Hello,

We supply control gear to a large maker of ready-built quarter-scale model aircraft and trucks. They reopen our price every year, and the servo we buy in now leaves us no room. We want our own: a high-torque RC servo with its output arm and lead, 30,000 a year, at no more than 12 euros ex works.

On a 4.8 V receiver pack at room temperature it must give 0.78 N m at stall, turn at 180°/s unloaded and draw no more than 4.8 W. In steady work it carries 1.7 kg on a rod about 15 mm from the axis (0.26 N m). The rod can pull with 50 N. Standard pulses of 1 to 2 ms should give 45° either way. Free play at the arm must stay under 1.5°. Builders like to choose their own rod points, up to 16 mm out and in any direction.

It drops into existing trays with a 62 x 30 mm cut-out. The fixings are 17.6 mm apart across and 69 mm along, in rubber mounts with 4.6 mm necks. There is 40 mm below the tray face and 26 mm above it. Servos stand side by side at 42 mm centres with linkages between them, so the body may not exceed 33 mm in width above the tray. Total mass must stay under 100 g.

The output must take the usual 25-tooth arms, 5.9 mm over the teeth. The plug must fit three 0.64 mm square pins at 2.54 mm pitch, with the key on the signal side.

These models see rain, mud and sun: IP44, -10 to 50 °C. Gears do get stripped, so a club workshop must be able to change them without a soldering iron.

Our maker is a plastics moulder with a small turning shop. Their tools open straight, and any side action has to be argued for. Assembly is by hand, with small presses and screwdrivers.

Regards,
Purchasing

## Design

**What the tray and the rod ask for**

The tray fixes the plan. A case of nominally 29 x 59 mm grows with mould draft to 29.5 x 59.5 at its widest, so it has 0.26 mm a side in the 30 mm opening. The lead's rubber boot stands out another 3.5 mm, so the servo goes in lead end first.

There are two load cases: 0.78 N m at stall, and 50 N sideways on the rod. They belong together, since 0.78 N m at 15.5 mm is 50 N. The steady load is a third of that.

**One ratio for torque and speed**

A brushed three-pole motor, 20 x 20 mm, stalls at 4 mN m and 1 A and runs free at 9,500 rpm. The drive bridge leaves it 4.5 V at stall, so 3.75 mN m. With four meshes at 90% each, the torque asks for 0.78 / (0.00375 x 0.656) = 317:1. The speed allows 9,500 / 30 = 317:1. I take 315:1, which leaves no reserve either way. A stronger motor would give some, but costs price and stall current.

**Four stages folded over two pins**

Three stages would need 6.8:1 each, so 68 teeth against a ten-tooth pinion. Even a 33 mm body leaves 29.5 mm between 1.75 mm walls, which limits that last wheel to module 0.42. I want module 0.7 where the torque is greatest. Four stages allow it:

- 10:50, module 0.4
- 12:53, module 0.4
- 10:42, module 0.5
- 10:34, module 0.7

The last wheel is 24.6 mm over its teeth and nearly fills the case.

A gear in a row for each stage would be too long. The first and third gears therefore share one pin, 15.4 mm from the output, and the second turns on another pin 13 mm further on. That second pin stands only 1 mm from the motor's axis. A fixed hood over the motor pinion carries it, and the second gear is shaped like a hat to turn over the hood.

Small pinions would be undercut, so they are shifted by +0.4 module and the wheels by -0.4, which keeps the centres standard. Face widths grow from 2 to 7 mm with the torque.

At stall the last mesh carries 0.78 / 0.0119 = 66 N along the pitch line and 70 N in all. Midway on a 20 mm span that bends the 2 mm pin to 350 / 0.785 = 450 MPa, and the neighbouring mesh adds about a tenth. Hardened 100Cr6 yields above 1,500 MPa, so it takes this easily. I estimate 57 MPa at the output gear's tooth roots, still to be tested.

The three compound gears are acetal, which runs well on greased steel. The output gear is PA6-GF30 for strength. Cut metal gears would survive crashes better, but four of them don't fit a 12 euro servo. Only the motor pinion is metal: brass, because just 0.66 mm remains between its bore and its tooth roots, and it is pressed on a knurl.

**Carrying the output shaft**

The rod pulls 9.2 mm above the middle of the top bearing, and the two bearings are 14.1 mm apart. The top one sees 50 x 23.3 / 14.1 = 83 N from the rod, the lower one 33 N. The teeth can add 18 N above and 52 N below.

A 6 x 10 x 2.5 ball bearing goes on top. Below, a second ball bearing would work, but 85 N on a sintered bronze bush of 10 mm with 2.7 mm in contact is 3 MPa; its wear against the glass-filled gear is to be tested. The price decides for the bush.

At the base of the spline, torsion is 26 MPa and bending 16 MPa, together about 48 MPa.

**Reading the angle without adding play**

A potentiometer with its own gear could stand anywhere, but its backlash would enter the control loop. I put it under the output gear, on the same axis. A rigid coupling would push the wiper sideways whenever the shaft moves in its bush. A small acetal plate slides both ways instead. It pinches the shaft's flats by 0.06 mm and is squeezed in the gear's slot by 0.04 mm.

The last mesh has the least backlash, 0.05 mm, which is 0.24° at the arm. A lug on the output gear meets two ribs in the top shell at ±90°, well outside the normal 45°.

**Three shells against rain**

Two shells would expose motor and wiring whenever the gears are changed. With three, a middle shell carries everything electrical below its deck and the gears above. All three are PA6-GF30, held by four 2.2 x 40 screws that bite about 7 mm deep in the top shell, points included.

Each joint has a 1 mm rubber loop in a groove 0.75 mm deep, so 25% squeeze. The thin cover would bow between its screws, so its spigot rises into a fence 6 mm high along each side.

The shaft's O-ring has only 14% squeeze, to keep friction low. Each case screw has its own O-ring under the head.

The mounting tabs are 3 mm thick. A 50 N pull 21.3 mm above the tray puts 50 x 21.3 / 17.6 = 61 N on one side's two mounts. That bends the tab root to about 8 MPa, even without its ribs. Slots open to the tab's end let the rubber mounts be squeezed in.

**Motor, board and lead**

The motor hangs under the deck, centred by its front boss and bonded in a sleeve. A key enters its one index hole, which takes the torque and fixes the polarity.

The 52.6 x 22.6 mm board lies across the bottom, and the motor's tags are soldered straight into it. Two pegs place it, and foam on the cover presses it against ledges. Its transistors are rated 3 A for a 1 A stall. Three thin wires with slack reach the potentiometer; no wire crosses a moving joint. The three-core lead leaves through a rubber grommet.

**What the tools ask for**

At 30,000 a year, moulds pay for every rigid plastic piece that we make, except the circuit board. Walls lean by 0.6° and all case holes run along the axis. The lead's notch is open to the middle shell's rim, so it needs no side action. The grommet does need a side pin, since its cores run across the parting direction.

Gear bores are reamed, and the output gear's bush seat is bored after moulding. Bearing, pins, motor, potentiometer, screws, O-rings and plug are bought.

The arm is a 37 mm acetal disc. It has three ready holes, and faint circles and rays as guides for drilling more.

**Assembly and repair**

Bush and pins are pressed into the middle shell first. Motor with pinion, potentiometer, board and grommet follow from below. From above come the first gear, second gear, drive plate, output gear and third gear, then bearing, seals and top shell. Neutral is set with a trimmer before the cover goes on.

For repair, the disc and four case screws come off, then the top shell lifts from the gears. The same screws hold the bottom cover, so it has to be held on meanwhile. A new output gear also needs the ball bearing pressed over from the old one. Nothing is unsoldered.

**Check against the brief**

- Stall torque: 0.776 N m calculated before the shaft seal's drag, so just short of 0.78. The faster motor asked for below must make this up too; to be tested.
- Speed: missed. 9,500 / 315 gives 181°/s for the bare motor, so the drag of gears and seal and the bridge's losses will bring it below 180°/s. It needs a faster motor that still gives the stall torque within 4.8 W, at a higher price; how much faster is to be tested on a geared sample. A motor of the same kind can gain only about 6%, in speed and torque together, since its stall current rises with both, from 0.94 A to the 1 A that 4.8 W allows. If the drag takes more, the motor must also be more efficient.
- Power: 4.8 V x 0.94 A = 4.5 W calculated with this motor. That is only 6% under the limit, on nominal values, so the stall current has to be measured on several motors, and again with the faster one.
- Steady 1.7 kg: to be tested for heat. A third of the current makes about a ninth of the stall's heat.
- Rod pull of 50 N: stresses as above; to be tested warm. Rod points nearer the axis pull harder at stall, 55 N at 14.2 mm and 74 N on the inner guide circle of 10.5 mm. The shaft has to be worked out for that pull, with the spline's notches.
- Travel on pulses: to be tested.
- Play: about 1° estimated with all bores and bearings; to be tested.
- Rod points: met, the guide lines reach 16 mm.
- Tray and fixings: met, 29.5 x 59.5 mm in 30 x 62, with 4.6 mm holes at 17.6 x 69 mm.
- Room: met, 35 mm below the tabs' underside and 22.7 mm above it to the horn screw's head, which leaves 3.3 mm for the rubber mounts' flanges. The body is 29.2 mm wide above the tray, and 37 mm discs pass each other at 42 mm centres.
- Plug: met, three contacts for 0.64 mm pins at 2.54 mm pitch, with the key beside the white signal core.
- Spline: 5.9 mm over the teeth at its base, but 5.83 mm at its end through mould draft, so the grip of bought arms is to be tested.
- Mass: not shown yet. Shells 40, motor 21, electrics 7, hardware 7, compound gears 5 and output parts 8 make 88 g, and the lead's cores add 2 to 3 g, so about 91 g in all; to be weighed.
- IP44 and temperature: to be tested. It is meant to be splash-proof, not submersible. Against the sun, shells and disc need UV-stabilised grades, which aren't specified yet.
- Gear change without soldering: met for the four plastic gears. The brass motor pinion stays with the soldered motor; its teeth carry only 2 N at stall, but the buyer has to be asked whether that will do.
- Straight-opening tools: met, except for the grommet's pin.
- Price: not costed. Moulded gears, a single ball bearing and screws that form their own threads serve it.

Two weak spots remain. There is no clutch, so a crash or repeated hot stalls can strip the gears, and an aircraft that loses its rudder this way can hit someone. The third gear's pinion takes the same 66 N as the output gear, but in weaker acetal: it has to stand repeated stalls at 50 °C, or else become metal at a higher price. The same goes for the second gear's pinion, which takes a third of that force on 4.5 mm at module 0.5, so about three quarters of the stress. There is no fuse, and at full current a stall held for minutes would overheat the motor, which can cause burns or a fire. The board therefore cuts a lasting stall back to half the current, which can still move the steady load and makes a quarter of the heat; a heating test has to confirm that the motor bears this, and set the delay. The model below still has both pinions in acetal and the slower motor. The pinions, the motor and the heating test must all be settled before its release.

design.py (build123d, millimetres) builds the pieces and their assembly, and ends with product, the parts list, where each made piece names the folder of its shop programs. Its other words: bodies: what moves as one, the first standing still; joins: how the copies of a body hold; joints: a tree, each at 0 in the pose drawn; stops: copies that meet at the end of a range; couples: gears, screws, belts and cables; cables: drawn only; order: each copy with the way it comes from, and how far; show: about six seconds of the product at work; yearly: how many are made in a year; spec: the ratings, loads, sizes and flows of such a product; drives: what moves each axis; tools: tool points with their payload; tolerances: datums, sizes and fits that matter, by piece. Part 1 of 2:

FILE: design.py
import math

from build123d import *


def polar(radius, angle):
    return radius * math.cos(math.radians(angle)), radius * math.sin(math.radians(angle))


# Case. The output axis is Z, and the lead end faces -Y.
CASE_W = 29
CASE_L, CASE_H = 59, 50
NEAR = -14.8
FAR = NEAR + CASE_L
MID = NEAR + CASE_L / 2
CORNER_R, EDGE_R = 1.2, 0.8
DRAFT = 0.6
LEAN = math.tan(math.radians(DRAFT))
COVER_H, DECK_Z = 3.5, 26.5  # the two case joints
WALL, DECK_T, FLOOR_T = 1.75, 2, 1.6
RIB_T = 1.2
SPIGOT_H, SPIGOT_T, SPIGOT_PLAY, INNER_R = 1, 1, 0.1, 1.6
SPIGOT_IN = WALL + SPIGOT_PLAY
FENCE_H, FENCE_L, FENCE_RAMP, FENCE_ROOM = 6, 45, 3, 0.25  # the cover's spigot rises along both sides, so that its seal can't bow it
SEAL_CORD, GROOVE_W, GROOVE_DEEP = 1, 1.25, 0.75
LEAD_IN, SEAM, INSIDE_R = 0.3, 0.2, 0.4
CRUSH, CRUSH_RIBS, CRUSH_W, CRUSH_RELIEF = 0.1, 6, 0.6, 0.06  # press fits in plastic grip on ribs; interference and relief on the diameter

# Case screws
SCREW_IN, POST_R = 3.9, 2.2
SCREW_D, SCREW_L, SCREW_HEAD_D, SCREW_HEAD_H = 2.2, 40, 4.2, 1.8
SCREW_CLEAR, SCREW_PILOT = 2.4, 1.85
HEAD_SEAT_D, HEAD_SEAT_Z = 4.6, 2
SCREW_RING_CORD, SCREW_RING_SEAT_D, SCREW_RING_SEAT_H = 0.6, 3.6, 0.48
SCREW_SPOTS = [(x * (CASE_W / 2 - SCREW_IN), MID + y * (CASE_L / 2 - SCREW_IN)) for y in (-1, 1) for x in (-1, 1)]

# Top shell; heights are from the deck
TOP = CASE_H - DECK_Z
SHOULDER, NEAR_TOP, FAR_TOP = TOP - 1.2, TOP - 5.5, TOP - 5
NEAR_BREAK, FAR_BREAK = -9, 30.5
PANEL_W, PANEL_FAR, PANEL_R, PANEL_DRAFT = 26, 34.5, 1.2, 5
PANEL_NEAR = NEAR_BREAK + 0.6
LABEL_W, LABEL_L, LABEL_Y, LABEL_T, LABEL_PLAY = 23, 13, 26.6, 0.2, 0.15
LABEL_R, RECESS_DEEP = 0.5, 0.3
TURRET_D, TURRET_H = 15, 1.3
ROOF = TOP - 1.7
BOSS_D = 5.2
PILOT_FROM, PILOT_TO = 8.5, 17.3
STOP_FROM, STOP_T = 5.4, 1.5
BRACE_X, BRACE_T, BRACE_L = 9, 1.4, 5

# Mounting tabs, for a 62 x 30 tray cut-out, which the case enters lead first
TAB_Z, TAB_T = 35 - DECK_Z, 3
TAB_W, TAB_OUT, TAB_R, BLEND = 26.5, 8, 0.8, 0.25
MOUNT_D, MOUNT_SLOT, MOUNT_ACROSS, MOUNT_ALONG = 4.6, 2.4, 17.6, 69
GUSSET_PITCH, GUSSET_T, GUSSET_OUT, GUSSET_H = 7.4, 2.2, 5.6, 5

# Gear train: module, pinion teeth, wheel teeth, face width
STAGES = [(0.4, 10, 50, 2), (0.4, 12, 53, 2.5), (0.5, 10, 42, 4.5), (0.7, 10, 34, 7)]
PRESSURE_ANGLE, SHIFT = 20, 0.4  # the shift is in modules
BACKLASH = [(0, 0.08), (0, 0.08), (0.025, 0.035), (0, 0.05)]  # taken off pinion and wheel; least where it shows most at the horn
TIP_SHORTENING = [0, 0.035, 0.05, 0]  # off the wheel's tip radius: where acetal runs on acetal, the tips still clear the pinion's round roots when warm
CENTRES = [module * (pinion + wheel) / 2 for module, pinion, wheel, _ in STAGES]
RATIOS = [wheel / pinion for _, pinion, wheel, _ in STAGES]
FACES = [stage[3] for stage in STAGES]
PIN_A_Y = CENTRES[3]
PIN_B_Y = PIN_A_Y + CENTRES[2]
MOTOR_Y = PIN_A_Y + CENTRES[0]
PIN_D, PIN_GRIP, PIN_PLAY = 2, 0.02, 0.03  # each pin is pressed to the floor of its hole in the deck, and slides into the top shell
GEAR_BORE = 2.03  # reamed
PIN_A_L, PIN_A_Z, PIN_B_L, PIN_B_Z, PIN_END_PLAY = 26, -3.8, 16, 5.9, 0.5
HUB_D, SECOND_HUB_D, HUB_H, END_PLAY = 4.6, 4.1, 0.3, 0.25
NECK_D, NECK_H = 3.8, 0.4  # keeps the first gear's teeth under the output gear's
GATE_RELIEF_D, GATE_RELIEF_DEEP = 3.6, 0.3  # room for each gear's gate mark
PAD_H = 0.25
THRUST_GAP = 0.05
WHEEL_GAP = 0.75  # between toothed rims that overlap in plan; end floats and tilt take up to 0.45 of it
FIRST_Z = PAD_H + THRUST_GAP + HUB_H  # undersides, from the deck
SECOND_Z = FIRST_Z + FACES[0] + WHEEL_GAP
THIRD_Z = OUTPUT_Z = SECOND_Z + FACES[1] + WHEEL_GAP
THIRD_WHEEL_Z = STOP_Z = OUTPUT_Z + FACES[3] + WHEEL_GAP
BOSS_Z = THIRD_WHEEL_Z + FACES[2] + HUB_H + END_PLAY
DOME_R, DOME_WALL, DOME_CORNER = 5.3, 1.3, 1
DISH, FIRST_DISH, DISH_R, FIRST_DISH_R, SECOND_DISH_R, THIRD_DISH_R = 1, 0.4, 8.2, 3.4, 8.8, 4.7  # recesses that keep the webs even
HOOD_R, HOOD_CEILING, HOOD_TOP, HOOD_BOSS_TOP = 4.3, 3.6, 4.8, 9.6
HOOD_CLEAR_R, SHUT_ANGLE = 10.55, 3
PINION_L, PINION_Z, PINION_BORE, PINION_LEAD_IN = 3, 0.1, 2, 0.15

# Output shaft and its bearings: the ball bearing is pressed on the shaft and slides in the top shell
BEARING_BORE, BEARING_D, BEARING_W, BEARING_PLAY = 6, 10, 2.5, 0.03
CAGE_D, CAGE_SUNK = 8.8, 0.3
BEARING_Z = BOSS_Z
BEARING_TOP = BEARING_Z + BEARING_W
SEAT_TOP = BEARING_TOP + END_PLAY
JOURNAL_D = BEARING_BORE - CRUSH_RELIEF
SHAFT_RING_CORD = 1.2  # greased, and squeezed by only 14%, since the shaft swings in it
BACK_UP_D, BACK_UP_T = 7.9, 0.6  # the gland's floor: it lies on the inner ring and lifts the O-ring past the lead-in
GLAND_D, GLAND_H, GLAND_LEAD_IN, GLAND_ANGLE = 8, 1.5, 0.7, 20
GLAND_Z = BEARING_TOP + BACK_UP_T
SHAFT_HOLE, COLLAR_D = 6.4, 7.2
BUSH_SEAT_D, BUSH_PLAY = 10, 0.04  # a sized bush in a bored seat
BUSH_BORE, BUSH_D, BUSH_L, BUSH_Z = 7, BUSH_SEAT_D - BUSH_PLAY, 3.5, 4.8
BUSH_CHAMFER, BUSH_LAND = 0.3, 0.15
STAND_D, STAND_BORE = 9, 3.8
SKIRT_D, OUTPUT_HUB_D, OUTPUT_RIM_R, OUTPUT_WEB = 13.6, 12.4, 9.1, 2
SPRUE_DRILL, SPRUE_POINT = 3, 0.9
LUG_T, LUG_R, LUG_TOP = 2.4, 9.5, 9.8
SWING = 90

# Drive plate, an Oldham coupling that is sprung both ways and so has no play
PLATE_L, PLATE_T, PLATE_WALL, PLATE_BLEND, PLATE_FLOAT = 9.2, 2.6, 0.8, 0.6, 0.2
PLATE_PINCH, FORK_PINCH = 0.06, 0.04  # the loop on the potentiometer's flats, the forks in the gear's slot
FORK_GAP, FORK_ROOT, FORK_REACH, FORK_TIP_R = 1.1, 2.3, 4, 0.5
FORK_W = FORK_GAP + 4 * FORK_TIP_R
LOOP_ROOM_W, SOCKET_EYE_D = 4.2, 5.8
PLATE_Z = BUSH_Z + BUSH_L + 0.2
SOCKET_TOP = PLATE_Z + PLATE_T + GATE_RELIEF_DEEP + PLATE_FLOAT

# Futaba 25-tooth output spline, drafted; the horn's socket is tight on it, and goes on under a thumb
SPLINE_TEETH, SPLINE_D, SPLINE_ROOT, SPLINE_L, SPLINE_GRIP = 25, 5.9, 5.4, 3.5, 0.02
SPLINE_TOP = TOP + TURRET_H + 0.1 + SPLINE_L

# Disc horn; heights are from the end of its hub
DISC_D = 37
DISC_T, DISC_Z, HORN_HUB_D, SOCKET_DEEP, HORN_FLOOR = 2.5, 2.2, 9.4, 3.3, 1
CROWN_D, CROWN_H, SCREW_WELL_D = 8, 0.6, 6.3
RING_W, RING_DEEP, BRIDGE_W = 0.9, 0.3, 0.9
TICKS, TICK_ANGLE, TICK_FROM, TICK_TO, TICK_W, TICK_DEEP = 8, 13, 5.4, 7, 0.6, 0.2
GUIDE_RADII, GUIDE_W, GUIDE_DEEP = (10.5, 13.25, 16), 0.6, 0.04  # faint lines to drill by
ROD_HOLE_D, ROD_HOLES = 1.6, [(15.5, 97), (14.6, 88), (14.2, 266)]  # radius, angle
HORN_SCREW_D, HORN_SCREW_L, HORN_SCREW_HEAD_D, HORN_SCREW_HEAD_H = 2.6, 8, 5.2, 1.8
HORN_SCREW_PILOT, HORN_SCREW_CLEAR = 2.2, 2.8
HORN_Z = DECK_Z + SPLINE_TOP - SOCKET_DEEP

# Motor
MOTOR_D, MOTOR_L, MOTOR_SHAFT_D = 20, 20, 2
KNURL_D, KNURL_ROOT, KNURL_TEETH, KNURL_GROOVE_R = 2.04, 1.84, 8, 0.6
MOTOR_NOSE_D, MOTOR_NOSE_H, MOTOR_TAIL_D, MOTOR_TAIL_H = 6, 1.3, 5, 1.2
MOTOR_TAG_X, MOTOR_TAG_W, MOTOR_TAG_T, MOTOR_TAG_L = 7, 1.5, 0.4, 2.2
MOTOR_Z = -1.5  # its front face, from the deck
NOSE_PLAY, MOTOR_PLAY, SLEEVE_L, SLEEVE_T = 0.04, 0.2, 11, 1  # the nose locates it; glue fills the play round the can
INDEX_R, INDEX_D, KEY_PLAY, KEY_H = 7, 2, 0.1, 1.1  # a key of the deck enters the one index hole in its face: that clocks the tags, fixes their polarity and takes the torque

# Potentiometer
POT_D, POT_H, POT_NECK_D, POT_NECK_H = 16, 6, 5, 5.5
POT_SHAFT_D, POT_FLATS, POT_PLAY = 3, 2, 0.12
POT_EAR_R, POT_EAR_ANGLE, POT_EAR_W, POT_EAR_T, POT_SCREW_L = 10.7, 45, 4.6, 0.8, 6.5
POT_EAR = polar(POT_EAR_R, POT_EAR_ANGLE)
PITCH = 2.54
POT_TAGS, POT_TAG_L = [(-6, k * PITCH) for k in (-1, 0, 1)], 3

# Amplifier board and its pad
BOARD_W, BOARD_L, BOARD_T, BOARD_Z, BOARD_NOTCH = 22.6, 52.6, 1, 3.8, 3.25
BOARD_TOP = BOARD_Z + BOARD_T
TAIL_HOLE, TAG_HOLE, LEAD_HOLE, POT_WIRE_HOLE = 5.8, 2.2, 1, 0.8
LEAD_PADS = [(k * 2, -7) for k in (-1, 0, 1)]
POT_PADS = [(-8.6, -6.6 + k * PITCH) for k in (0, 1, 2)]
LOOP_X, LOOP_R = 2, 2.7  # the slack in the potentiometer's wires
LEDGES_Y, LEDGE_X = (-0.6, MOTOR_Y), 10.3
PEG_X, PEG_Y, PEG_D, PEG_L, PEG_HOLE, PEG_RIB_T = 6.3, 24.6, 1.2, 1.5, 1.3, 1.6  # two pegs of the middle shell place the board before it is soldered
PEGS = [(side * PEG_X, MID + side * PEG_Y) for side in (-1, 1)]
FOAM_W, FOAM_L, FOAM_T, FOAM_R, FOAM_Y = 21, 26, 3, 2, 11

# Lead, grommet and Futaba J plug
CORE_D, POT_WIRE_D = 1.3, 0.9
LEAD_Z = 8.8
NOTCH_W, NOTCH_TOP, NOTCH_DRAFT = 6.6, 11.2, 4
FLANGE_LAP, FLANGE_T, BOOT_L, BOOT_W, BOOT_H = 1.3, 1, 2.5, 7, 4.4
GROMMET_SQUEEZE, RIBBON_WEB = 0.4, 0.8
PLUG_L, PLUG_W, PLUG_T, CONTACT_W, CONTACT_L, PLUG_PIN = 14, 7.9, 2.6, 1.7, 11, 0.64
PLUG_AT = (27, -58, PLUG_T / 2)
# The red core from the grommet through the hank to the plug: x, y, z and the angle at which the ribbon lies across
HANK = [(1.3, -21.4, 8.8, 40), (4.6, -22.6, 8.8, 82), (11.4, -23.7, 8.6, 74), (17.3, -26.4, 8.6, 55), (21.6, -30.6, 9.4, 38), (24.4, -36.5, 10.8, 10), (23.9, -44, 11, -8),
        (22.8, -56, 7, -5), (21.6, -67, 4.2, -4), (21, -72, 8.4, 0), (20.5, -67, 12.6, 3), (19.6, -55, 13.4, 6), (17.9, -43.2, 15, 16), (15.4, -36.7, 18, 16),
        (14.3, -31.4, 19.4, 5), (15, -27.2, 16, 5), (17, -30, 11, 20), (20.4, -35, 6, 25), (23.3, -42, 2.6, 18), (26.2, -51, 1.4, 10)]


def outline(inset, z, radius=None):
    """The plan of the case, inset from its outside, at height z."""
    with BuildSketch(Plane.XY.offset(z)) as plan:
        with Locations((0, MID)):
            RectangleRounded(CASE_W - 2 * inset, CASE_L - 2 * inset, radius or CORNER_R - inset)
    return plan.sketch


def room(inset, z, post=POST_R, ledges=()):
    """The plan of the inside, between the four screw posts and the board's ledges."""
    with BuildSketch(Plane.XY.offset(z)) as plan:
        with Locations((0, MID)):
            Rectangle(CASE_W - 2 * inset, CASE_L - 2 * inset)
            with GridLocations(CASE_W, CASE_L, 2, 2):
                RectangleRounded(2 * (SCREW_IN + post), 2 * (SCREW_IN + post), post, mode=Mode.SUBTRACT)
        for y in ledges:
            with Locations((-CASE_W / 2, y), (CASE_W / 2, y)):
                Rectangle(CASE_W - 2 * LEDGE_X, RIB_T, mode=Mode.SUBTRACT)
        fillet([v for v in plan.vertices() if abs(v.X) > CASE_W / 2 - inset - 0.01 or abs(v.Y - MID) > CASE_L / 2 - inset - 0.01], 2 * INSIDE_R)
    return plan.sketch


def drafted(plan, height, angle=DRAFT):
    """A plan extruded upward, its sides leaning in by the draft."""
    with BuildPart() as prism:
        extrude(plan, amount=height)
        sides = [face for face in prism.faces() if abs(face.normal_at().Z) < 0.01]
        draft(sides, Plane.XY.offset(plan.face().center().Z), angle)
    return prism.part


def seal_groove(z):
    """The plan of the groove for a case seal, round the spigot."""
    with BuildSketch(Plane.XY.offset(z)) as plan:
        with Locations((0, MID)):
            RectangleRounded(CASE_W - 2 * (SPIGOT_IN - GROOVE_W), CASE_L - 2 * (SPIGOT_IN - GROOVE_W), INNER_R + GROOVE_W)
            RectangleRounded(CASE_W - 2 * SPIGOT_IN, CASE_L - 2 * SPIGOT_IN, INNER_R, mode=Mode.SUBTRACT)
    return plan.sketch


def section(points, y=0, x=0):
    """Half the section of a round feature on an upright axis at x, y; a corner is (radius, height) or (radius, height, fillet)."""
    with BuildSketch(Plane((x, y, 0), x_dir=(1, 0, 0), z_dir=(0, -1, 0))) as half:
        Polygon(*[point[:2] for point in points], align=None)
        for point in points:
            if len(point) == 3:
                fillet(half.vertices().sort_by_distance(point[:2])[0], point[2])
    return half.sketch


def upright(y=0, x=0):
    return Axis((x, y, 0), (0, 0, 1))


def pin_hole(mouth, floor, diameter=PIN_D, lead_in=0.2):
    """Corners of a hole with a lead-in at its mouth."""
    way = math.copysign(lead_in, floor - mouth)
    return [(0, mouth), (diameter / 2 + lead_in, mouth), (diameter / 2, mouth + way), (diameter / 2, floor), (0, floor)]


def peg(root, tip, diameter):
    """Corners of a peg that hangs from root, with a lead-in at its tip."""
    return [(0, root), (diameter / 2, root), (diameter / 2, tip + 1.5 * LEAD_IN), (diameter / 2 - 0.2, tip), (0, tip)]


def relieved_pin_hole(mouth, floor, diameter):
    """The same, under a shallow well for the gate mark of the gear that bears there."""
    well = mouth + math.copysign(GATE_RELIEF_DEEP, floor - mouth)
    return [(0, mouth), (GATE_RELIEF_D / 2, mouth), (GATE_RELIEF_D / 2, well), *pin_hole(well, floor, diameter)[1:]]


def flutes(bore, z):
    """The plan of the reliefs between the ribs of a seat for a pressed ring."""
    with BuildSketch(Plane.XY.offset(z)) as plan:
        Circle(bore / 2 + CRUSH)
        Circle((bore - CRUSH_RELIEF) / 2, mode=Mode.SUBTRACT)
        with PolarLocations(bore / 2, CRUSH_RIBS):
            Rectangle(1, CRUSH_W, mode=Mode.SUBTRACT)
    return plan.sketch


def tip_radius(module, count, shift):
    return module * (count / 2 + 1 + shift)


def teeth(module, count, shift, z, turn, backlash, shortening=0):
    """An involute spur gear at height z, with full round roots that run into the flanks without a notch; its first tooth points at the angle turn."""
    angle = math.radians(PRESSURE_ANGLE)
    pitch = module * count / 2
    base, tip, root = pitch * math.cos(angle), tip_radius(module, count, shift) - shortening, pitch - module * (1.25 - shift)
    involute = lambda a: math.tan(a) - a
    thickness = module * (math.pi / 2 + 2 * shift * math.tan(angle)) - backlash
    half = lambda r: math.degrees(thickness / (2 * pitch) + involute(angle) - involute(math.acos(min(base / r, 1))))
    step, foot = 360 / count, root
    for _ in range(6):
        gap = math.radians(step / 2 - half(foot))
        flank = math.acos(min(base / foot, 1)) + gap
        foot = (root + foot * math.sin(gap) * math.tan(math.pi / 4 - flank / 2)) / math.cos(gap)
    radii = [foot + (tip - foot) * k / 4 for k in range(5)]
    with BuildSketch(Plane.XY.offset(z)) as plan:
        with BuildLine():
            for at in (turn + k * step for k in range(count)):
                Spline([polar(r, at - half(r)) for r in radii])
                Line(polar(tip, at - half(tip)), polar(tip, at + half(tip)))
                Spline([polar(r, at + half(r)) for r in reversed(radii)])
                ThreePointArc(polar(foot, at + half(foot)), polar(root, at + step / 2), polar(foot, at + step - half(foot)))
        make_face()
    return plan.sketch


def pinion(stage, z, turn=-90):
    module, count, _, _ = STAGES[stage]
    return teeth(module, count, SHIFT, z, turn, BACKLASH[stage][0])


def wheel(stage, z):
    module, _, count, _ = STAGES[stage]
    return teeth(module, count, -SHIFT, z, -90 + 180 / count, BACKLASH[stage][1], TIP_SHORTENING[stage])


def spline(z, grip=0):
    """The serrations of the Futaba 25-tooth spline."""
    step = 360 / SPLINE_TEETH
    corners = [(SPLINE_ROOT, -0.42), (SPLINE_D, -0.12), (SPLINE_D, 0.12), (SPLINE_ROOT, 0.42)]
    with BuildSketch(Plane.XY.offset(z)) as plan:
        Polygon(*[polar((d - grip) / 2, (k + part) * step) for k in range(SPLINE_TEETH) for d, part in corners], align=None)
    return plan.sketch


def flatted(diameter, across, z, turn=0):
    """A circle with two flats."""
    with BuildSketch(Plane.XY.offset(z)) as plan:
        Circle(diameter / 2)
        Rectangle(2 * diameter, across, rotation=turn, mode=Mode.INTERSECT)
    return plan.sketch


def notch(y, lap=0, bottom=COVER_H, base=0):
    """The lead's notch in the end wall, grown by lap, on an upright plane at y; base is the height of the servo's underside."""
    lean = math.tan(math.radians(NOTCH_DRAFT))
    top, half = NOTCH_TOP + lap, NOTCH_W / 2 + lap
    with BuildSketch(Plane((0, y, base), x_dir=(1, 0, 0), z_dir=(0, -1, 0))) as face:
        Polygon((-half - (top - bottom) * lean, bottom), (half + (top - bottom) * lean, bottom), (half, top), (-half, top), align=None)
        fillet(face.vertices().group_by(Axis.Y)[-1], 1 + lap)
    return face.sketch


def gusset():
    """One rib of the near tab, centred on X = 0."""
    deck = TAB_Z + TAB_T
    with BuildPart() as rib:
        with BuildSketch(Plane.XY.offset(deck - 0.5)):
            SlotCenterToCenter(2 * (GUSSET_OUT - GUSSET_T / 2), GUSSET_T, rotation=90)
        extrude(amount=GUSSET_H + 2, taper=3)
        with BuildSketch(Plane.YZ):
            with BuildLine():
                Polyline((1, deck + GUSSET_H + 0.2), (1, TAB_Z), (-GUSSET_OUT - 0.5, TAB_Z), (-GUSSET_OUT - 0.5, deck + 0.8))
                RadiusArc((-GUSSET_OUT - 0.5, deck + 0.8), (1, deck + GUSSET_H + 0.2), 10)
            make_face()
        extrude(amount=GUSSET_T, both=True, mode=Mode.INTERSECT)
        crest = rib.faces().filter_by(GeomType.CYLINDER).sort_by(SortBy.AREA)[-1]
        fillet([e for e in crest.edges() if e.center().Y < 0.9], 0.55)
    return rib.part


def make_top_shell():
    """Gear cover with the mounting tabs; its rim is at z = 0."""
    swell = -TAB_Z * LEAN
    with BuildPart() as shell:
        # Body, bevelled at both ends
        extrude(outline(swell, TAB_Z), amount=TOP - TAB_Z, taper=DRAFT)
        with BuildSketch(Plane.YZ):
            near_drop, far_drop = (SHOULDER - NEAR_TOP) / (NEAR_BREAK - NEAR), (SHOULDER - FAR_TOP) / (FAR - FAR_BREAK)
            Polygon((NEAR - 1, 0), (FAR + 1, 0), (FAR + 1, FAR_TOP - far_drop), (FAR_BREAK, SHOULDER), (NEAR_BREAK, SHOULDER), (NEAR - 1, NEAR_TOP - near_drop), align=None)
        extrude(amount=CASE_W, both=True, mode=Mode.INTERSECT)
        fillet([e for e in shell.edges() if e.bounding_box().min.Z > NEAR_TOP - 1 and (abs(e.center().X) > 1 or e.center().Z < FAR_TOP + 1)], EDGE_R)
        loft([outline(SEAM, 0), outline(0, SEAM), outline(swell, TAB_Z)], ruled=True)

        # Raised panel, label recess and bearing turret
        panel_h = 3
        spread = 2 * panel_h * math.tan(math.radians(PANEL_DRAFT))
        with BuildSketch(Plane.XY.offset(TOP - panel_h)):
            with Locations((0, (PANEL_NEAR + PANEL_FAR) / 2)):
                RectangleRounded(PANEL_W + spread, PANEL_FAR - PANEL_NEAR + spread, PANEL_R + spread / 2)
        extrude(amount=panel_h, taper=PANEL_DRAFT)
        foot = [e for e in shell.edges(Select.NEW) if e.bounding_box().max.Z < SHOULDER + 0.01]
        fillet([*foot, *shell.edges().group_by(Axis.Z)[-1]], BLEND)
        with BuildSketch(Plane.XY.offset(TOP)):
            with Locations((0, LABEL_Y)):
                RectangleRounded(LABEL_W + 2 * LABEL_PLAY, LABEL_L + 2 * LABEL_PLAY, 0.4)
        extrude(amount=-RECESS_DEEP, mode=Mode.SUBTRACT)
        revolve(section([(0, TOP), (TURRET_D / 2, TOP), (TURRET_D / 2 - TURRET_H, TOP + TURRET_H), (0, TOP + TURRET_H)]), Axis.Z)

        # Slotted tabs, each with a root fillet and two ribs
        with BuildSketch(Plane.XY.offset(TAB_Z), mode=Mode.PRIVATE) as tabs:
            with Locations((0, MID)):
                RectangleRounded(TAB_W, CASE_L + 2 * TAB_OUT, TAB_R)
                with GridLocations(MOUNT_ACROSS, MOUNT_ALONG, 2, 2):
                    Circle(MOUNT_D / 2, mode=Mode.SUBTRACT)
                with GridLocations(MOUNT_ACROSS, MOUNT_ALONG + MOUNT_D, 2, 2):
                    Rectangle(MOUNT_SLOT, MOUNT_D, mode=Mode.SUBTRACT)
            fillet([v for v in tabs.vertices() if abs(abs(abs(v.X) - MOUNT_ACROSS / 2) - MOUNT_SLOT / 2) < 0.01], 0.3)
        with BuildPart() as plate:
            add(drafted(tabs.sketch, TAB_T, 1))
            fillet(plate.edges().group_by(Axis.Z)[-1], BLEND)
        with BuildSketch(Plane.YZ):
            with Locations((MID, TAB_Z + TAB_T)):
                Rectangle(CASE_L + 2 * TAB_R, 2 * TAB_R - 0.1)
                with Locations((-CASE_L / 2 - TAB_R, TAB_R), (CASE_L / 2 + TAB_R, TAB_R)):
                    Circle(TAB_R, mode=Mode.SUBTRACT)
        extrude(amount=TAB_W / 2 - 2 * BLEND, both=True)
        with Locations(*[Location((x * GUSSET_PITCH / 2, y, 0), (0, 0, turn)) for x in (-1, 1) for y, turn in ((NEAR, 0), (FAR, 180))]):
            add(gusset())

        # Gear room
        with BuildPart(mode=Mode.SUBTRACT):
            add(drafted(room(WALL, 0), TOP))
            with BuildSketch(Plane.YZ):
                Polygon((NEAR, 0), (FAR, 0), (FAR, FAR_TOP - WALL), (PANEL_FAR - 1.3, SHOULDER - 2.4), (FAR_BREAK - 1, ROOF), (NEAR_BREAK + 1.8, ROOF), (NEAR, NEAR_TOP - 2.2), align=None)
            extrude(amount=CASE_W, both=True, mode=Mode.INTERSECT)
            with BuildSketch(Plane.XZ):
                half = CASE_W / 2
                Polygon((-half, 0), (half, 0), (half, TOP - 5), (half - 5, TOP), (5 - half, TOP), (-half, TOP - 5), align=None)
            extrude(amount=CASE_L, both=True, mode=Mode.INTERSECT)
        extrude(outline(WALL, 0, INNER_R + SPIGOT_PLAY), amount=SPIGOT_H + 0.1, taper=DRAFT, mode=Mode.SUBTRACT)

        # Bosses for the bearing and both pins, and the two braced end stops
        with Locations((0, 0, BOSS_Z)):
            Cone(BEARING_D / 2 + 1.5, BEARING_D / 2 + 1.6, ROOF + 0.5 - BOSS_Z, align=(Align.CENTER, Align.CENTER, Align.MIN))
        with Locations((0, PIN_A_Y, BOSS_Z), (0, PIN_B_Y, BOSS_Z)):
            Cone(BOSS_D / 2, BOSS_D / 2 + 0.1, ROOF + 0.5 - BOSS_Z, align=(Align.CENTER, Align.CENTER, Align.MIN))
        rise = ROOF + 0.2 - STOP_Z
        for side in (-1, 1):
            with BuildSketch(Plane.XY.offset(STOP_Z), mode=Mode.PRIVATE) as foot:
                with Locations((side * (STOP_FROM + CASE_W / 2 - 1.55) / 2, LUG_T / 2 + STOP_T / 2)):
                    Rectangle(CASE_W / 2 - 1.55 - STOP_FROM, STOP_T)
                with Locations((side * BRACE_X, LUG_T / 2 + STOP_T + BRACE_L / 2)):
                    Rectangle(BRACE_T, BRACE_L)
            add(drafted(foot.sketch, rise, -DRAFT))

        # Bearing seat, shaft seal gland, pin holes and screw holes
        seat = pin_hole(BOSS_Z, SEAT_TOP, BEARING_D + BEARING_PLAY, LEAD_IN)[:-1]
        lip, flare = GLAND_Z + GLAND_H, GLAND_LEAD_IN * math.tan(math.radians(GLAND_ANGLE))
        seat += [(GLAND_D / 2 + flare, SEAT_TOP), (GLAND_D / 2, SEAT_TOP + GLAND_LEAD_IN), (GLAND_D / 2, lip), (SHAFT_HOLE / 2, lip), (SHAFT_HOLE / 2, TOP + TURRET_H), (0, TOP + TURRET_H)]
        revolve(section(seat), Axis.Z, mode=Mode.SUBTRACT)
        for y, end in ((PIN_A_Y, PIN_A_Z + PIN_A_L), (PIN_B_Y, PIN_B_Z + PIN_B_L)):
            revolve(section(relieved_pin_hole(BOSS_Z, end + PIN_END_PLAY, PIN_D + PIN_PLAY), y), upright(y), mode=Mode.SUBTRACT)
        for x, y in SCREW_SPOTS:
            hole = [(0, 0), (SCREW_CLEAR / 2 + 0.1, 0), (SCREW_CLEAR / 2, PILOT_FROM - 0.5), (SCREW_PILOT / 2 + 0.05, PILOT_FROM), (SCREW_PILOT / 2 - 0.05, PILOT_TO), (0, PILOT_TO)]
            revolve(section(hole, y, x), upright(y, x), mode=Mode.SUBTRACT)
    return shell.part


def hood_clearance():
    """The room that the first gear needs beside the pinion's hood."""
    return section([(0, 0), (HOOD_CLEAR_R, 0), (HOOD_CLEAR_R + 10 * math.tan(math.radians(SHUT_ANGLE)), 10), (0, 10)], PIN_A_Y)


def make_middle_shell():
    """Gear deck over the room for motor, potentiometer and board."""
    rim, ledge = COVER_H - DECK_Z, BOARD_TOP - DECK_Z
    with BuildPart() as shell:
        extrude(outline(rim * LEAN, rim), amount=-rim, taper=DRAFT)
        with BuildPart(mode=Mode.SUBTRACT) as hollow:
            add(drafted(room(WALL, rim, ledges=LEDGES_Y), -DECK_T - rim))
            fillet(hollow.edges().group_by(Axis.Z)[-1], INSIDE_R)
        extrude(outline(WALL, rim, INNER_R + SPIGOT_PLAY), amount=ledge - rim, taper=DRAFT, mode=Mode.SUBTRACT)
        extrude(notch(NEAR + WALL + 0.5, base=-DECK_Z), amount=WALL + 1.5, mode=Mode.SUBTRACT)

        # Slits behind the ledges for the cover's fences, and the board's two pegs, each on a rib of its screw post
        slit = SPIGOT_PLAY + SPIGOT_T + FENCE_ROOM / 2
        for side, (x, y) in zip((-1, 1), PEGS):
            for ledge_y in LEDGES_Y:
                with BuildSketch(Plane.XY.offset(rim), mode=Mode.PRIVATE) as way:
                    with Locations((side * (CASE_W / 2 - WALL - slit / 2), ledge_y)):
                        Rectangle(slit, 3 * RIB_T)
                add(drafted(way.sketch, FENCE_H + FENCE_ROOM), mode=Mode.SUBTRACT)
            with BuildSketch(Plane.XY.offset(ledge), mode=Mode.PRIVATE) as rib:
                with Locations((x + side * PEG_D, y)):
                    SlotCenterToCenter(POST_R + PEG_D / 2, PEG_RIB_T)
            add(drafted(rib.sketch, -DECK_T / 2 - ledge, -DRAFT))
            revolve(section(peg(ledge, ledge - PEG_L, PEG_D), y, x), upright(y, x))

        # Spigot and seal groove for the top shell
        with BuildPart() as spigot:
            extrude(outline(SPIGOT_IN, 0, INNER_R), amount=SPIGOT_H)
            chamfer(spigot.edges().group_by(Axis.Z)[-1], LEAD_IN)
            extrude(room(SPIGOT_IN + SPIGOT_T, 0), amount=SPIGOT_H, mode=Mode.SUBTRACT)
        extrude(seal_groove(0), amount=-GROOVE_DEEP, mode=Mode.SUBTRACT)

        # Stand with a ribbed seat for the lower bush, its deck rib, and the first gear's thrust pad
        seat_r, bush_top = (BUSH_BORE + CRUSH) / 2, BUSH_Z + BUSH_L - 0.1
        revolve(section([(0, 0), (STAND_D / 2 + 0.1, 0), (STAND_D / 2, BUSH_Z), (seat_r, BUSH_Z), (seat_r, bush_top - LEAD_IN), (seat_r - LEAD_IN, bush_top), (0, bush_top)]), Axis.Z)
        extrude(flutes(BUSH_BORE, BUSH_Z), amount=BUSH_L, mode=Mode.SUBTRACT)
        with BuildSketch():
            Rectangle(CASE_W - 2 * SPIGOT_IN - SPIGOT_T, RIB_T)
        extrude(amount=SPIGOT_H - 0.2, taper=3)
        with Locations((0, PIN_A_Y)):
            Cylinder(HUB_D / 2 + 0.2, 2 * PAD_H)

        # Hood over the motor pinion; it carries pin B
        with BuildPart():
            revolve(section([(0, 0), (HOOD_R + 0.1, 0), (HOOD_R, HOOD_TOP - 0.6), (HOOD_R - 0.6, HOOD_TOP), (0, HOOD_TOP)], MOTOR_Y), upright(MOTOR_Y))
            revolve(section([(0, HOOD_TOP), (BOSS_D / 2, HOOD_TOP), (BOSS_D / 2 - 0.1, HOOD_BOSS_TOP), (0, HOOD_BOSS_TOP)], PIN_B_Y), upright(PIN_B_Y))
            revolve(hood_clearance(), upright(PIN_A_Y), mode=Mode.SUBTRACT)

        # Under the deck: motor sleeve, and bosses for pin A and the potentiometer's screw
        bore, end = (MOTOR_D + MOTOR_PLAY) / 2, MOTOR_Z - SLEEVE_L
        mouth = bore + SLEEVE_L * LEAN
        revolve(section([(0, -DECK_T), (0, end), (mouth + SLEEVE_T, end), (mouth + SLEEVE_T + SLEEVE_L * LEAN, -DECK_T)], MOTOR_Y), upright(MOTOR_Y))
        revolve(section([(0, -DECK_T), (0, PIN_A_Z - 1.2), (BOSS_D / 2 - 0.3, PIN_A_Z - 1.2), (BOSS_D / 2 - 0.2, -DECK_T)], PIN_A_Y), upright(PIN_A_Y))
        ear_x, ear_y = POT_EAR
        ear_z = POT_EAR_T - POT_H - DECK_T
        revolve(section([(0, -DECK_T), (0, ear_z), (POT_EAR_W / 2 - 0.1, ear_z), (POT_EAR_W / 2, -DECK_T)], ear_y, ear_x), upright(ear_y, ear_x))

        # Seats and holes
        nose = (MOTOR_NOSE_D + NOSE_PLAY) / 2
        pocket = [(0, end), (mouth + 0.2, end), (mouth, end + LEAD_IN), (bore, MOTOR_Z), (nose + 0.2, MOTOR_Z), (nose, MOTOR_Z + 0.2), (nose, 0), (nose - 0.05, HOOD_CEILING), (0, HOOD_CEILING)]
        revolve(section(pocket, MOTOR_Y), upright(MOTOR_Y), mode=Mode.SUBTRACT)
        revolve(section(peg(MOTOR_Z, MOTOR_Z - KEY_H, INDEX_D - KEY_PLAY), MOTOR_Y + INDEX_R), upright(MOTOR_Y + INDEX_R))
        neck_top = POT_NECK_H - DECK_T + 0.3
        bore_of_stand = pin_hole(-DECK_T, neck_top, POT_NECK_D + POT_PLAY, LEAD_IN)[:-1] + [(STAND_BORE / 2 + 0.05, neck_top + 0.5), (STAND_BORE / 2, bush_top), (0, bush_top)]
        revolve(section(bore_of_stand), Axis.Z, mode=Mode.SUBTRACT)
        revolve(section(relieved_pin_hole(PAD_H, PIN_A_Z, PIN_D - PIN_GRIP), PIN_A_Y), upright(PIN_A_Y), mode=Mode.SUBTRACT)
        revolve(section(pin_hole(HOOD_BOSS_TOP, PIN_B_Z, PIN_D - PIN_GRIP), PIN_B_Y), upright(PIN_B_Y), mode=Mode.SUBTRACT)
        revolve(section(pin_hole(ear_z, -0.9, SCREW_PILOT), ear_y, ear_x), upright(ear_y, ear_x), mode=Mode.SUBTRACT)
        waist, wide = (ledge + SPIGOT_H) / 2, SCREW_CLEAR / 2 + (SPIGOT_H - ledge) / 2 * LEAN
        for x, y in SCREW_SPOTS:
            revolve(section([(0, ledge), (wide, ledge), (SCREW_CLEAR / 2, waist), (wide, SPIGOT_H), (0, SPIGOT_H)], y, x), upright(y, x), mode=Mode.SUBTRACT)
    return shell.part


def make_bottom_cover():
    """Tray with a spigot, two stiffening fences, a seal groove and four sunk screw seats"""
    swell = (COVER_H - DECK_Z) * LEAN
    with BuildPart() as cover:
        loft([outline(swell + 0.1, 0), outline(swell, COVER_H - SEAM), outline(swell + SEAM, COVER_H)], ruled=True)
        fillet(cover.edges().group_by(Axis.Z)[0], EDGE_R)
        extrude(outline(SPIGOT_IN, COVER_H, INNER_R), amount=SPIGOT_H)
        extrude(seal_groove(COVER_H), amount=-GROOVE_DEEP, mode=Mode.SUBTRACT)
        step = HEAD_SEAT_Z + 1.2
        extrude(room(SPIGOT_IN + SPIGOT_T, step), amount=COVER_H, mode=Mode.SUBTRACT)
        with BuildPart(mode=Mode.SUBTRACT) as hollow:
            extrude(room(SPIGOT_IN + SPIGOT_T, FLOOR_T, post=HEAD_SEAT_D / 2 + 1), amount=step - FLOOR_T)
            fillet(hollow.edges().group_by(Axis.Z)[0], INSIDE_R)
        chamfer(cover.edges().group_by(Axis.Z)[-1], BLEND)

        # Fences, with a lead-in toward the wall and toward the board
        foot, top, outer = COVER_H + SPIGOT_H - BLEND, COVER_H + FENCE_H, CASE_W / 2 - SPIGOT_IN
        inner, lean = outer - SPIGOT_T, (top - foot) * LEAN
        with BuildPart():
            with BuildSketch(Plane.XZ):
                Polygon((inner, foot), (outer, foot), (outer - 2 * lean, top - 0.6), (outer - LEAD_IN, top), (inner + 0.2, top), (inner + lean, top - 0.6), align=None)
                mirror(about=Plane.YZ)
            extrude(amount=CASE_L, both=True)
            with BuildSketch(Plane.YZ):
                Polygon(*[(MID + side * y, z) for side, y, z in ((-1, FENCE_L / 2, foot), (1, FENCE_L / 2, foot), (1, FENCE_L / 2 - FENCE_RAMP, top), (-1, FENCE_L / 2 - FENCE_RAMP, top))], align=None)
            extrude(amount=CASE_W, both=True, mode=Mode.INTERSECT)
        with Locations(Plane.XY.rotated((180, 0, 0))):
            with Locations(*[(x, -y) for x, y in SCREW_SPOTS]):
                CounterBoreHole(SCREW_CLEAR / 2, HEAD_SEAT_D / 2, HEAD_SEAT_Z)
                Hole(SCREW_RING_SEAT_D / 2, HEAD_SEAT_Z + SCREW_RING_SEAT_H)
    return cover.part


def make_disc_horn():
    """Round horn with a splined hub, index ticks, guide lines and three rod holes."""
    face, seat = DISC_Z + DISC_T, SOCKET_DEEP + HORN_FLOOR
    with BuildPart() as horn:
        revolve(section([(0, 0), (HORN_HUB_D / 2, 0), (HORN_HUB_D / 2 + 0.1, DISC_Z, 2 * INSIDE_R), (DISC_D / 2, DISC_Z), (DISC_D / 2 - 0.05, face, SEAM),
                         (CROWN_D / 2, face), (CROWN_D / 2 - 0.05, face + CROWN_H), (SCREW_WELL_D / 2, face + CROWN_H), (SCREW_WELL_D / 2 - 0.05, seat), (0, seat)]), Axis.Z)
        add(drafted(spline(0, SPLINE_GRIP), SOCKET_DEEP), mode=Mode.SUBTRACT)
        revolve(section([(0, 0), (SPLINE_D / 2 + 0.15, 0), (SPLINE_ROOT / 2 - 0.1, 0.5), (0, 0.5)]), Axis.Z, mode=Mode.SUBTRACT)
        Hole(HORN_SCREW_CLEAR / 2)

        # A ring round the crown, broken at each index tick
        with BuildSketch(Plane.XY.offset(face)):
            Circle(CROWN_D / 2 + RING_W)
            Circle(CROWN_D / 2, mode=Mode.SUBTRACT)
            with PolarLocations(CROWN_D / 2, TICKS, TICK_ANGLE):
                Rectangle(3 * RING_W, BRIDGE_W, mode=Mode.SUBTRACT)
        extrude(amount=-RING_DEEP, mode=Mode.SUBTRACT)
        with BuildSketch(Plane.XY.offset(face)):
            with PolarLocations((TICK_FROM + TICK_TO) / 2, TICKS, TICK_ANGLE):
                SlotOverall(TICK_TO - TICK_FROM, TICK_W)
        extrude(amount=-TICK_DEEP, mode=Mode.SUBTRACT)

        # Guide lines: three circles, and a ray from each tick
        groove = [(-GUIDE_W, face + GUIDE_DEEP), (0, face - GUIDE_DEEP), (GUIDE_W, face + GUIDE_DEEP)]
        for radius in GUIDE_RADII:
            revolve(section([(radius + r, z) for r, z in groove]), Axis.Z, mode=Mode.SUBTRACT)
        with BuildPart(mode=Mode.PRIVATE) as ray:
            with BuildSketch(Plane.YZ.offset(TICK_TO + TICK_W / 2)):
                Polygon(*[(r, z + GUIDE_DEEP / 4) for r, z in groove], align=None)
            extrude(amount=GUIDE_RADII[-1] + GUIDE_W - TICK_TO)
        with PolarLocations(0, TICKS, TICK_ANGLE):
            add(ray.part, mode=Mode.SUBTRACT)
        with Locations(*[(*polar(radius, angle), face) for radius, angle in ROD_HOLES]):
            Hole(ROD_HOLE_D / 2)
    return horn.part


def dish(inner, outer, face, floor):
    """Corners of a ring-shaped recess in a wheel."""
    return [(inner, face), (inner + LEAD_IN, floor, INSIDE_R), (outer - LEAD_IN, floor, INSIDE_R), (outer, face)]


def make_first_gear():
    """50-tooth wheel under a 12-tooth pinion"""
    top = THIRD_Z - THRUST_GAP - FIRST_Z
    with BuildPart() as gear:
        extrude(wheel(0, 0), amount=FACES[0])
        extrude(pinion(1, FACES[0]), amount=top - NECK_H - FACES[0])
        Cylinder(NECK_D / 2, top, align=(Align.CENTER, Align.CENTER, Align.MIN))
        Cylinder(HUB_D / 2, 2 * HUB_H)
        revolve(section(dish(FIRST_DISH_R, DISH_R, 0, FIRST_DISH)), Axis.Z, mode=Mode.SUBTRACT)
        revolve(section(dish(FIRST_DISH_R, DISH_R, FACES[0], FACES[0] - FIRST_DISH)), Axis.Z, mode=Mode.SUBTRACT)
        revolve(section(pin_hole(top, -HUB_H, GEAR_BORE)), Axis.Z, mode=Mode.SUBTRACT)
    return gear.part


def make_second_gear():
    """53-tooth wheel, a dome that clears the hood, and a 10-tooth pinion on a plain neck"""
    ceiling, top = HOOD_BOSS_TOP + THRUST_GAP - SECOND_Z, BOSS_Z - END_PLAY - SECOND_Z
    crown, outer = ceiling + DOME_WALL, DOME_R + DOME_WALL
    neck, neck_r = THIRD_WHEEL_Z - WHEEL_GAP - SECOND_Z, tip_radius(*STAGES[2][:2], SHIFT) + 0.1
    with BuildPart() as gear:
        extrude(wheel(1, 0), amount=FACES[1])
        revolve(section([(0, FACES[1]), (outer, FACES[1]), (outer - 0.2, crown, DOME_CORNER + DOME_WALL), (neck_r + 0.05, crown, INSIDE_R), (neck_r, neck), (0, neck)]), Axis.Z)
        extrude(pinion(2, neck), amount=top - HUB_H - neck)
        with Locations((0, 0, top - HUB_H)):
            Cylinder(SECOND_HUB_D / 2, 2 * HUB_H)
        revolve(section([(0, 0), (DOME_R + 0.1, 0), (DOME_R - 0.15, ceiling, DOME_CORNER), (0, ceiling)]), Axis.Z, mode=Mode.SUBTRACT)
        revolve(section(dish(outer, SECOND_DISH_R, FACES[1], FACES[1] - DISH)), Axis.Z, mode=Mode.SUBTRACT)
        revolve(section(pin_hole(ceiling, top, GEAR_BORE)), Axis.Z, mode=Mode.SUBTRACT)
    return gear.part


def make_third_gear():
    """42-tooth wheel over a 10-tooth pinion"""
    under = THIRD_WHEEL_Z - THIRD_Z
    top = under + FACES[2]
    with BuildPart() as gear:
        extrude(pinion(3, 0), amount=under)
        extrude(wheel(2, under), amount=FACES[2])
        with Locations((0, 0, top)):
            Cylinder(HUB_D / 2, 2 * HUB_H)
        revolve(section(dish(HUB_D / 2 + 0.2, DISH_R, top, top - DISH)), Axis.Z, mode=Mode.SUBTRACT)
        revolve(section(dish(THIRD_DISH_R, DISH_R, under, under + DISH)), Axis.Z, mode=Mode.SUBTRACT)
        revolve(section(pin_hole(0, top + HUB_H, GEAR_BORE)), Axis.Z, mode=Mode.SUBTRACT)
    return gear.part


def make_output_gear():
    """34-tooth wheel with its stop lug, bearing journal and splined shaft"""
    web = BUSH_Z + BUSH_L + THRUST_GAP - OUTPUT_Z
    web_top, rim_r, skirt = web + OUTPUT_WEB, OUTPUT_RIM_R, BUSH_Z + 0.2 - OUTPUT_Z
    collar, end = BEARING_Z - OUTPUT_Z, SPLINE_TOP - OUTPUT_Z
    socket_top = SOCKET_TOP - OUTPUT_Z
    socket_r, rib_r = PLATE_L / 2 + PLATE_FLOAT, (BEARING_BORE + CRUSH) / 2
    with BuildPart() as gear:
        extrude(wheel(3, 0), amount=FACES[3])
        revolve(section([(0, 0), (rim_r + 0.1, 0), (rim_r, web, INSIDE_R), (0, web)]), Axis.Z, mode=Mode.SUBTRACT)
        revolve(section([(0, web_top), (rim_r, web_top, INSIDE_R), (rim_r + 0.1, FACES[3]), (0, FACES[3])]), Axis.Z, mode=Mode.SUBTRACT)

        # Skirt, hub, collar and ribbed journal
        revolve(section([(0, skirt), (SKIRT_D / 2, skirt), (SKIRT_D / 2 + 0.1, web), (SKIRT_D / 2 + 0.1, web_top), (OUTPUT_HUB_D / 2 + 0.1, web_top, INSIDE_R),
                         (OUTPUT_HUB_D / 2, FACES[3]), (COLLAR_D / 2 + 0.1, FACES[3], 2 * INSIDE_R), (COLLAR_D / 2, collar),
                         (rib_r, collar), (rib_r, collar + BEARING_W - LEAD_IN), (JOURNAL_D / 2, collar + BEARING_W), (JOURNAL_D / 2, end - SPLINE_L), (0, end - SPLINE_L)]), Axis.Z)
        extrude(flutes(BEARING_BORE, collar), amount=BEARING_W, mode=Mode.SUBTRACT)
        with BuildPart():
            add(drafted(spline(end - SPLINE_L), SPLINE_L))
            revolve(section([(SPLINE_ROOT / 2 - 0.1, end), (SPLINE_D / 2 + 0.05, end - 0.4), (SPLINE_D / 2 + 0.05, end)]), Axis.Z, mode=Mode.SUBTRACT)

        # Stop lug
        flare = 2 * (STOP_Z - OUTPUT_Z - web_top) * LEAN
        with BuildSketch(Plane.XY.offset(web_top)):
            with Locations((0, -LUG_R / 2)):
                Rectangle(LUG_T + flare, LUG_R)
        extrude(amount=LUG_TOP - web_top, taper=DRAFT)

        # Seat for the bush
        revolve(section(pin_hole(skirt, web, BUSH_SEAT_D, LEAD_IN)), Axis.Z, mode=Mode.SUBTRACT)

        # Socket for the drive plate: a slot that squeezes its forks, across a free room for its loop
        slot = (FORK_W - FORK_PINCH) / 2
        with BuildPart(mode=Mode.SUBTRACT):
            with BuildSketch(Plane.YZ):
                Polygon((0, web), (slot + LEAD_IN, web), (slot, web + 2 * LEAD_IN), (slot, socket_top), (0, socket_top), align=None)
                mirror(about=Plane.YZ)
            extrude(amount=PLATE_L, both=True)
            Cylinder(socket_r, 2 * end, mode=Mode.INTERSECT)
        with BuildSketch(Plane.XY.offset(web)):
            SlotOverall(2 * socket_r, LOOP_ROOM_W, rotation=90)
            Circle(SOCKET_EYE_D / 2)
        extrude(amount=socket_top - web, mode=Mode.SUBTRACT)

        # Blind hole for the horn screw, cored on down the shaft, and the drill's point where the sprue stood
        floor = socket_top + OUTPUT_WEB
        hole = pin_hole(end, end + HORN_FLOOR - HORN_SCREW_L, HORN_SCREW_PILOT, LEAD_IN)[:-1] + [(HORN_SCREW_PILOT / 2 - 0.1, floor), (0, floor)]
        revolve(section(hole), Axis.Z, mode=Mode.SUBTRACT)
        revolve(section([(0, socket_top), (SPRUE_DRILL / 2, socket_top), (0, socket_top + SPRUE_POINT)]), Axis.Z, mode=Mode.SUBTRACT)
    return gear.part


def make_drive_plate():
    """A springy loop that pinches the flats of the potentiometer's shaft, with a springy fork on each side that slides in the output gear; drawn relaxed"""
    slot = POT_FLATS - PLATE_PINCH
    with BuildPart() as plate:
        with BuildSketch() as plan:
            SlotOverall(PLATE_L, slot + 2 * PLATE_WALL, rotation=90)
            Rectangle(2 * FORK_REACH, FORK_GAP + 2 * PLATE_WALL)
            fillet(plan.vertices().sort_by_distance((0, 0, 0))[:4], PLATE_BLEND)
            with GridLocations(2 * FORK_REACH, FORK_GAP + 2 * FORK_TIP_R, 2, 2):
                Circle(FORK_TIP_R)
            SlotOverall(PLATE_L - 2 * PLATE_WALL, slot, rotation=90, mode=Mode.SUBTRACT)
            with GridLocations(2 * FORK_ROOT + PLATE_L, 0, 2, 1):
                SlotOverall(PLATE_L, FORK_GAP, mode=Mode.SUBTRACT)
        extrude(amount=PLATE_T)
    return plate.part


def make_motor_pinion():
    """10-tooth brass pinion"""
    with BuildPart() as gear:
        extrude(pinion(0, 0, turn=0), amount=PINION_L)
        revolve(section(pin_hole(0, PINION_L, PINION_BORE, PINION_LEAD_IN)), Axis.Z, mode=Mode.SUBTRACT)
    return gear.part


def make_lower_bush():
    """Oiled bronze ring on which the output gear turns, alike at both ends"""
    r = BUSH_D / 2
    end = [(BUSH_BORE / 2, 0), (r - BUSH_LAND - BUSH_CHAMFER, 0), (r - BUSH_LAND, BUSH_CHAMFER), (r, BUSH_CHAMFER)]
    with BuildPart() as bush:
        revolve(section(end + [(radius, BUSH_L - z) for radius, z in reversed(end)]), Axis.Z)
    return bush.part


def make_label():
    with BuildPart() as label:
        with BuildSketch():
            RectangleRounded(LABEL_W, LABEL_L, LABEL_R)
        extrude(amount=LABEL_T)
    return label.part


def make_insulating_pad():
    """Foam that presses the board against its ledges, drawn unsqueezed"""
    with BuildPart() as pad:
        with BuildSketch():
            RectangleRounded(FOAM_W, FOAM_L, FOAM_R)
        extrude(amount=FOAM_T)
    return pad.part


def make_amplifier_board():
    """The bare board, notched for the screw posts; its origin is on the output axis"""
    with BuildPart() as board:
        with BuildSketch() as plan:
            with Locations((0, MID)):
                Rectangle(BOARD_W, BOARD_L)
                with GridLocations(BOARD_W, BOARD_L, 2, 2):
                    RectangleRounded(2 * BOARD_NOTCH, 2 * BOARD_NOTCH, POST_R, mode=Mode.SUBTRACT)
            fillet([v for v in plan.vertices() if abs(v.X) > BOARD_W / 2 - 0.01 or abs(v.Y - MID) > BOARD_L / 2 - 0.01], 0.6)
        extrude(amount=BOARD_T)
        for diameter, spots in ((TAIL_HOLE, [(0, MOTOR_Y)]), (TAG_HOLE, [(-MOTOR_TAG_X, MOTOR_Y), (MOTOR_TAG_X, MOTOR_Y)]), (LEAD_HOLE, LEAD_PADS), (POT_WIRE_HOLE, POT_PADS), (PEG_HOLE, PEGS)):
            with Locations(*spots):
                Hole(diameter / 2)
    return board.part


def lead_slot(y):
    """The way for the three cores through the grommet."""
    with BuildSketch(Plane.XZ.offset(-y)) as face:
        with Locations((0, LEAD_Z)):
            Rectangle(2 * CORE_D, RIBBON_WEB)
            with GridLocations(CORE_D, 0, 3, 1):
                Circle(CORE_D / 2)
    return face.sketch

def make_lead_grommet():
    """Rubber plug for the notch in the end wall, drawn unsqueezed, with a flange on each side and a boot; the wall's outside is y = 0"""
    outside = (COVER_H - DECK_Z) * LEAN
    inside = WALL + (NOTCH_TOP + FLANGE_LAP - COVER_H) * LEAN
    with BuildPart() as grommet:
        extrude(notch(inside, GROMMET_SQUEEZE, bottom=COVER_H - GROMMET_SQUEEZE), amount=inside - outside)
        extrude(notch(outside, FLANGE_LAP), amount=FLANGE_T)
        extrude(notch(inside + FLANGE_T, FLANGE_LAP, bottom=COVER_H + SPIGOT_H + 0.2), amount=FLANGE_T)
        with BuildSketch(Plane.XZ.offset(FLANGE_T - outside)):
            with Locations((0, LEAD_Z)):
                SlotOverall(BOOT_W, BOOT_H)
        with BuildSketch(Plane.XZ.offset(FLANGE_T - outside + BOOT_L)):
            with Locations((0, LEAD_Z)):
                SlotOverall(BOOT_W - 1, BOOT_H - 1)
        loft(ruled=True)
        extrude(lead_slot(0), amount=2 * BOOT_L, both=True, mode=Mode.SUBTRACT)
    return grommet.part


# Bought parts


def make_motor():
    """Can with its index hole, two magnets, end bell and solder tags; its front face is at z = 0"""
    with BuildPart() as can:
        Cylinder(MOTOR_D / 2, MOTOR_L, align=(Align.CENTER, Align.CENTER, Align.MAX))
        fillet(can.edges().sort_by(Axis.Z)[-1], 0.8)
        with BuildSketch(Plane.XY.offset(-1.2)):
            Circle(MOTOR_D / 2 - 0.7)
        extrude(amount=3.4 - MOTOR_L, mode=Mode.SUBTRACT)
        with BuildSketch(Plane.XY.offset(-3)):
            Circle(MOTOR_D / 2 - 0.5)
            Circle(7.4, mode=Mode.SUBTRACT)
            Rectangle(MOTOR_D, 5, mode=Mode.SUBTRACT)
        extrude(amount=-12)
        Cylinder(MOTOR_NOSE_D / 2, MOTOR_NOSE_H, align=(Align.CENTER, Align.CENTER, Align.MIN))
        with Locations((0, 0, -MOTOR_L)):
            Cylinder(MOTOR_TAIL_D / 2, MOTOR_TAIL_H, align=(Align.CENTER, Align.CENTER, Align.MAX))
            with GridLocations(2 * MOTOR_TAG_X, 0, 2, 1):
                Box(MOTOR_TAG_T, MOTOR_TAG_W, MOTOR_TAG_L, align=(Align.CENTER, Align.CENTER, Align.MAX))
        Hole(MOTOR_SHAFT_D / 2 + 0.02)
        with GridLocations(12, 0, 2, 1):
            Hole(0.9, 1.5)
        with Locations((0, INDEX_R)):
            Hole(INDEX_D / 2, 1.5)
    return can.part


def make_motor_rotor():
    """Shaft, knurled for the pinion, with its three-pole armature"""
    with BuildPart() as rotor:
        with BuildSketch(Plane.XY.offset(-3.5)):
            Circle(7.1)
            with PolarLocations(7, 3):
                Rectangle(7, 1.6, mode=Mode.SUBTRACT)
        extrude(amount=-11)
        tip, r = PINION_Z + PINION_L - MOTOR_Z, MOTOR_SHAFT_D / 2
        tail = -MOTOR_L - MOTOR_TAIL_H + 0.2
        revolve(section([(0, tail), (r, tail), (r, 2.3 - MOTOR_L), (2, 2.3 - MOTOR_L), (2, -1.3), (r, -1.3),
                         (r, tip - PINION_L), (KNURL_ROOT / 2 - 0.01, tip - PINION_L), (KNURL_ROOT / 2 - 0.01, tip - LEAD_IN), (r - 0.2, tip), (0, tip)]), Axis.Z)
        with BuildSketch(Plane.XY.offset(tip - PINION_L)):
            Circle(KNURL_D / 2)
            with PolarLocations(KNURL_ROOT / 2 + KNURL_GROOVE_R, KNURL_TEETH):
                Circle(KNURL_GROOVE_R, mode=Mode.SUBTRACT)
        extrude(amount=PINION_L - LEAD_IN)
    return rotor.part


def make_potentiometer():
    """Body with its neck, fixing ear and three tags; its seat is at z = 0"""
    with BuildPart() as body:
        Cylinder(POT_D / 2, POT_H, align=(Align.CENTER, Align.CENTER, Align.MAX))
        Cylinder(POT_NECK_D / 2, POT_NECK_H, align=(Align.CENTER, Align.CENTER, Align.MIN))
        with BuildSketch(Plane.XY.offset(-POT_H)):
            SlotCenterPoint((POT_EAR[0] / 2, POT_EAR[1] / 2), POT_EAR, POT_EAR_W)
            with Locations(POT_EAR):
                Circle(SCREW_CLEAR / 2, mode=Mode.SUBTRACT)
        extrude(amount=POT_EAR_T)
        with Locations(*[(x, y, -POT_H) for x, y in POT_TAGS]):
            Box(0.4, 1.4, POT_TAG_L, align=(Align.CENTER, Align.CENTER, Align.MAX))
        r = POT_SHAFT_D / 2 + 0.02
        revolve(section([(0, -4), (6, -4), (6, -2), (r, -2), (r, POT_NECK_H), (0, POT_NECK_H)]), Axis.Z, mode=Mode.SUBTRACT)
    return body.part


def make_potentiometer_shaft():
    """Brass shaft with two flats, and the wiper's carrier"""
    shoulder = PLATE_Z + DECK_T
    with BuildPart() as shaft:
        revolve(section([(0, -3.95), (5.7, -3.95), (5.7, -2.05), (POT_SHAFT_D / 2, -2.05), (POT_SHAFT_D / 2, shoulder), (0, shoulder)]), Axis.Z)
        extrude(flatted(POT_SHAFT_D, POT_FLATS, shoulder, turn=90), amount=PLATE_T - 0.1)
        chamfer(shaft.edges().group_by(Axis.Z)[-1], LEAD_IN)
    return shaft.part


def ring(bore, outside, width=BEARING_W):
    with BuildPart() as race:
        with BuildSketch():
            Circle(outside / 2)
            Circle(bore / 2, mode=Mode.SUBTRACT)
        extrude(amount=width)
        chamfer(race.edges().filter_by(GeomType.CIRCLE), 0.1)
    return race.part


def make_bearing_inner_ring():
    return ring(BEARING_BORE, COLLAR_D)


def make_bearing_outer_ring():
    """The balls and their cage are drawn as part of it"""
    with BuildPart() as race:
        add(ring(COLLAR_D + 0.1, BEARING_D))
        with Locations((0, 0, 0), (0, 0, BEARING_W)):
            Cylinder(CAGE_D / 2, 2 * CAGE_SUNK, mode=Mode.SUBTRACT)
    return race.part


def make_back_up_ring():
    """Floor of the shaft seal's gland"""
    return ring(BEARING_BORE, BACK_UP_D, BACK_UP_T)


def dowel(length):
    with BuildPart() as pin:
        Cylinder(PIN_D / 2, length, align=(Align.CENTER, Align.CENTER, Align.MIN))
        chamfer(pin.edges().filter_by(GeomType.CIRCLE), 0.2)
    return pin.part


def make_long_gear_pin():
    return dowel(PIN_A_L)


def make_short_gear_pin():
    return dowel(PIN_B_L)


def tapping_screw(diameter, length, head_d, head_h):
    """Domed pan head with a cross recess; the face that bears is at z = 0."""
    with BuildPart() as screw:
        with BuildSketch(Plane.XZ):
            with BuildLine():
                Polyline((0, head_h), (0, -length), (0.1 * diameter, -length), (diameter / 2, 0.8 * diameter - length), (diameter / 2, 0), (head_d / 2, 0), (head_d / 2, 0.45 * head_h))
                TangentArc((0, head_h), (head_d / 2, 0.45 * head_h), tangent=(1, 0))
            make_face()
        revolve(axis=Axis.Z)
        for z, reach in ((head_h, 0.28 * head_d), (0.2 * head_h, 0.08 * head_d)):
            with BuildSketch(Plane.XY.offset(z)):
                Polygon(*[polar(part * reach, 90 * k + turn) for k in range(4) for part, turn in ((1, -8), (1, 8), (0.45, 45))], align=None)
        loft(ruled=True, mode=Mode.SUBTRACT)
    return screw.part


def make_case_screw():
    return tapping_screw(SCREW_D, SCREW_L, SCREW_HEAD_D, SCREW_HEAD_H)
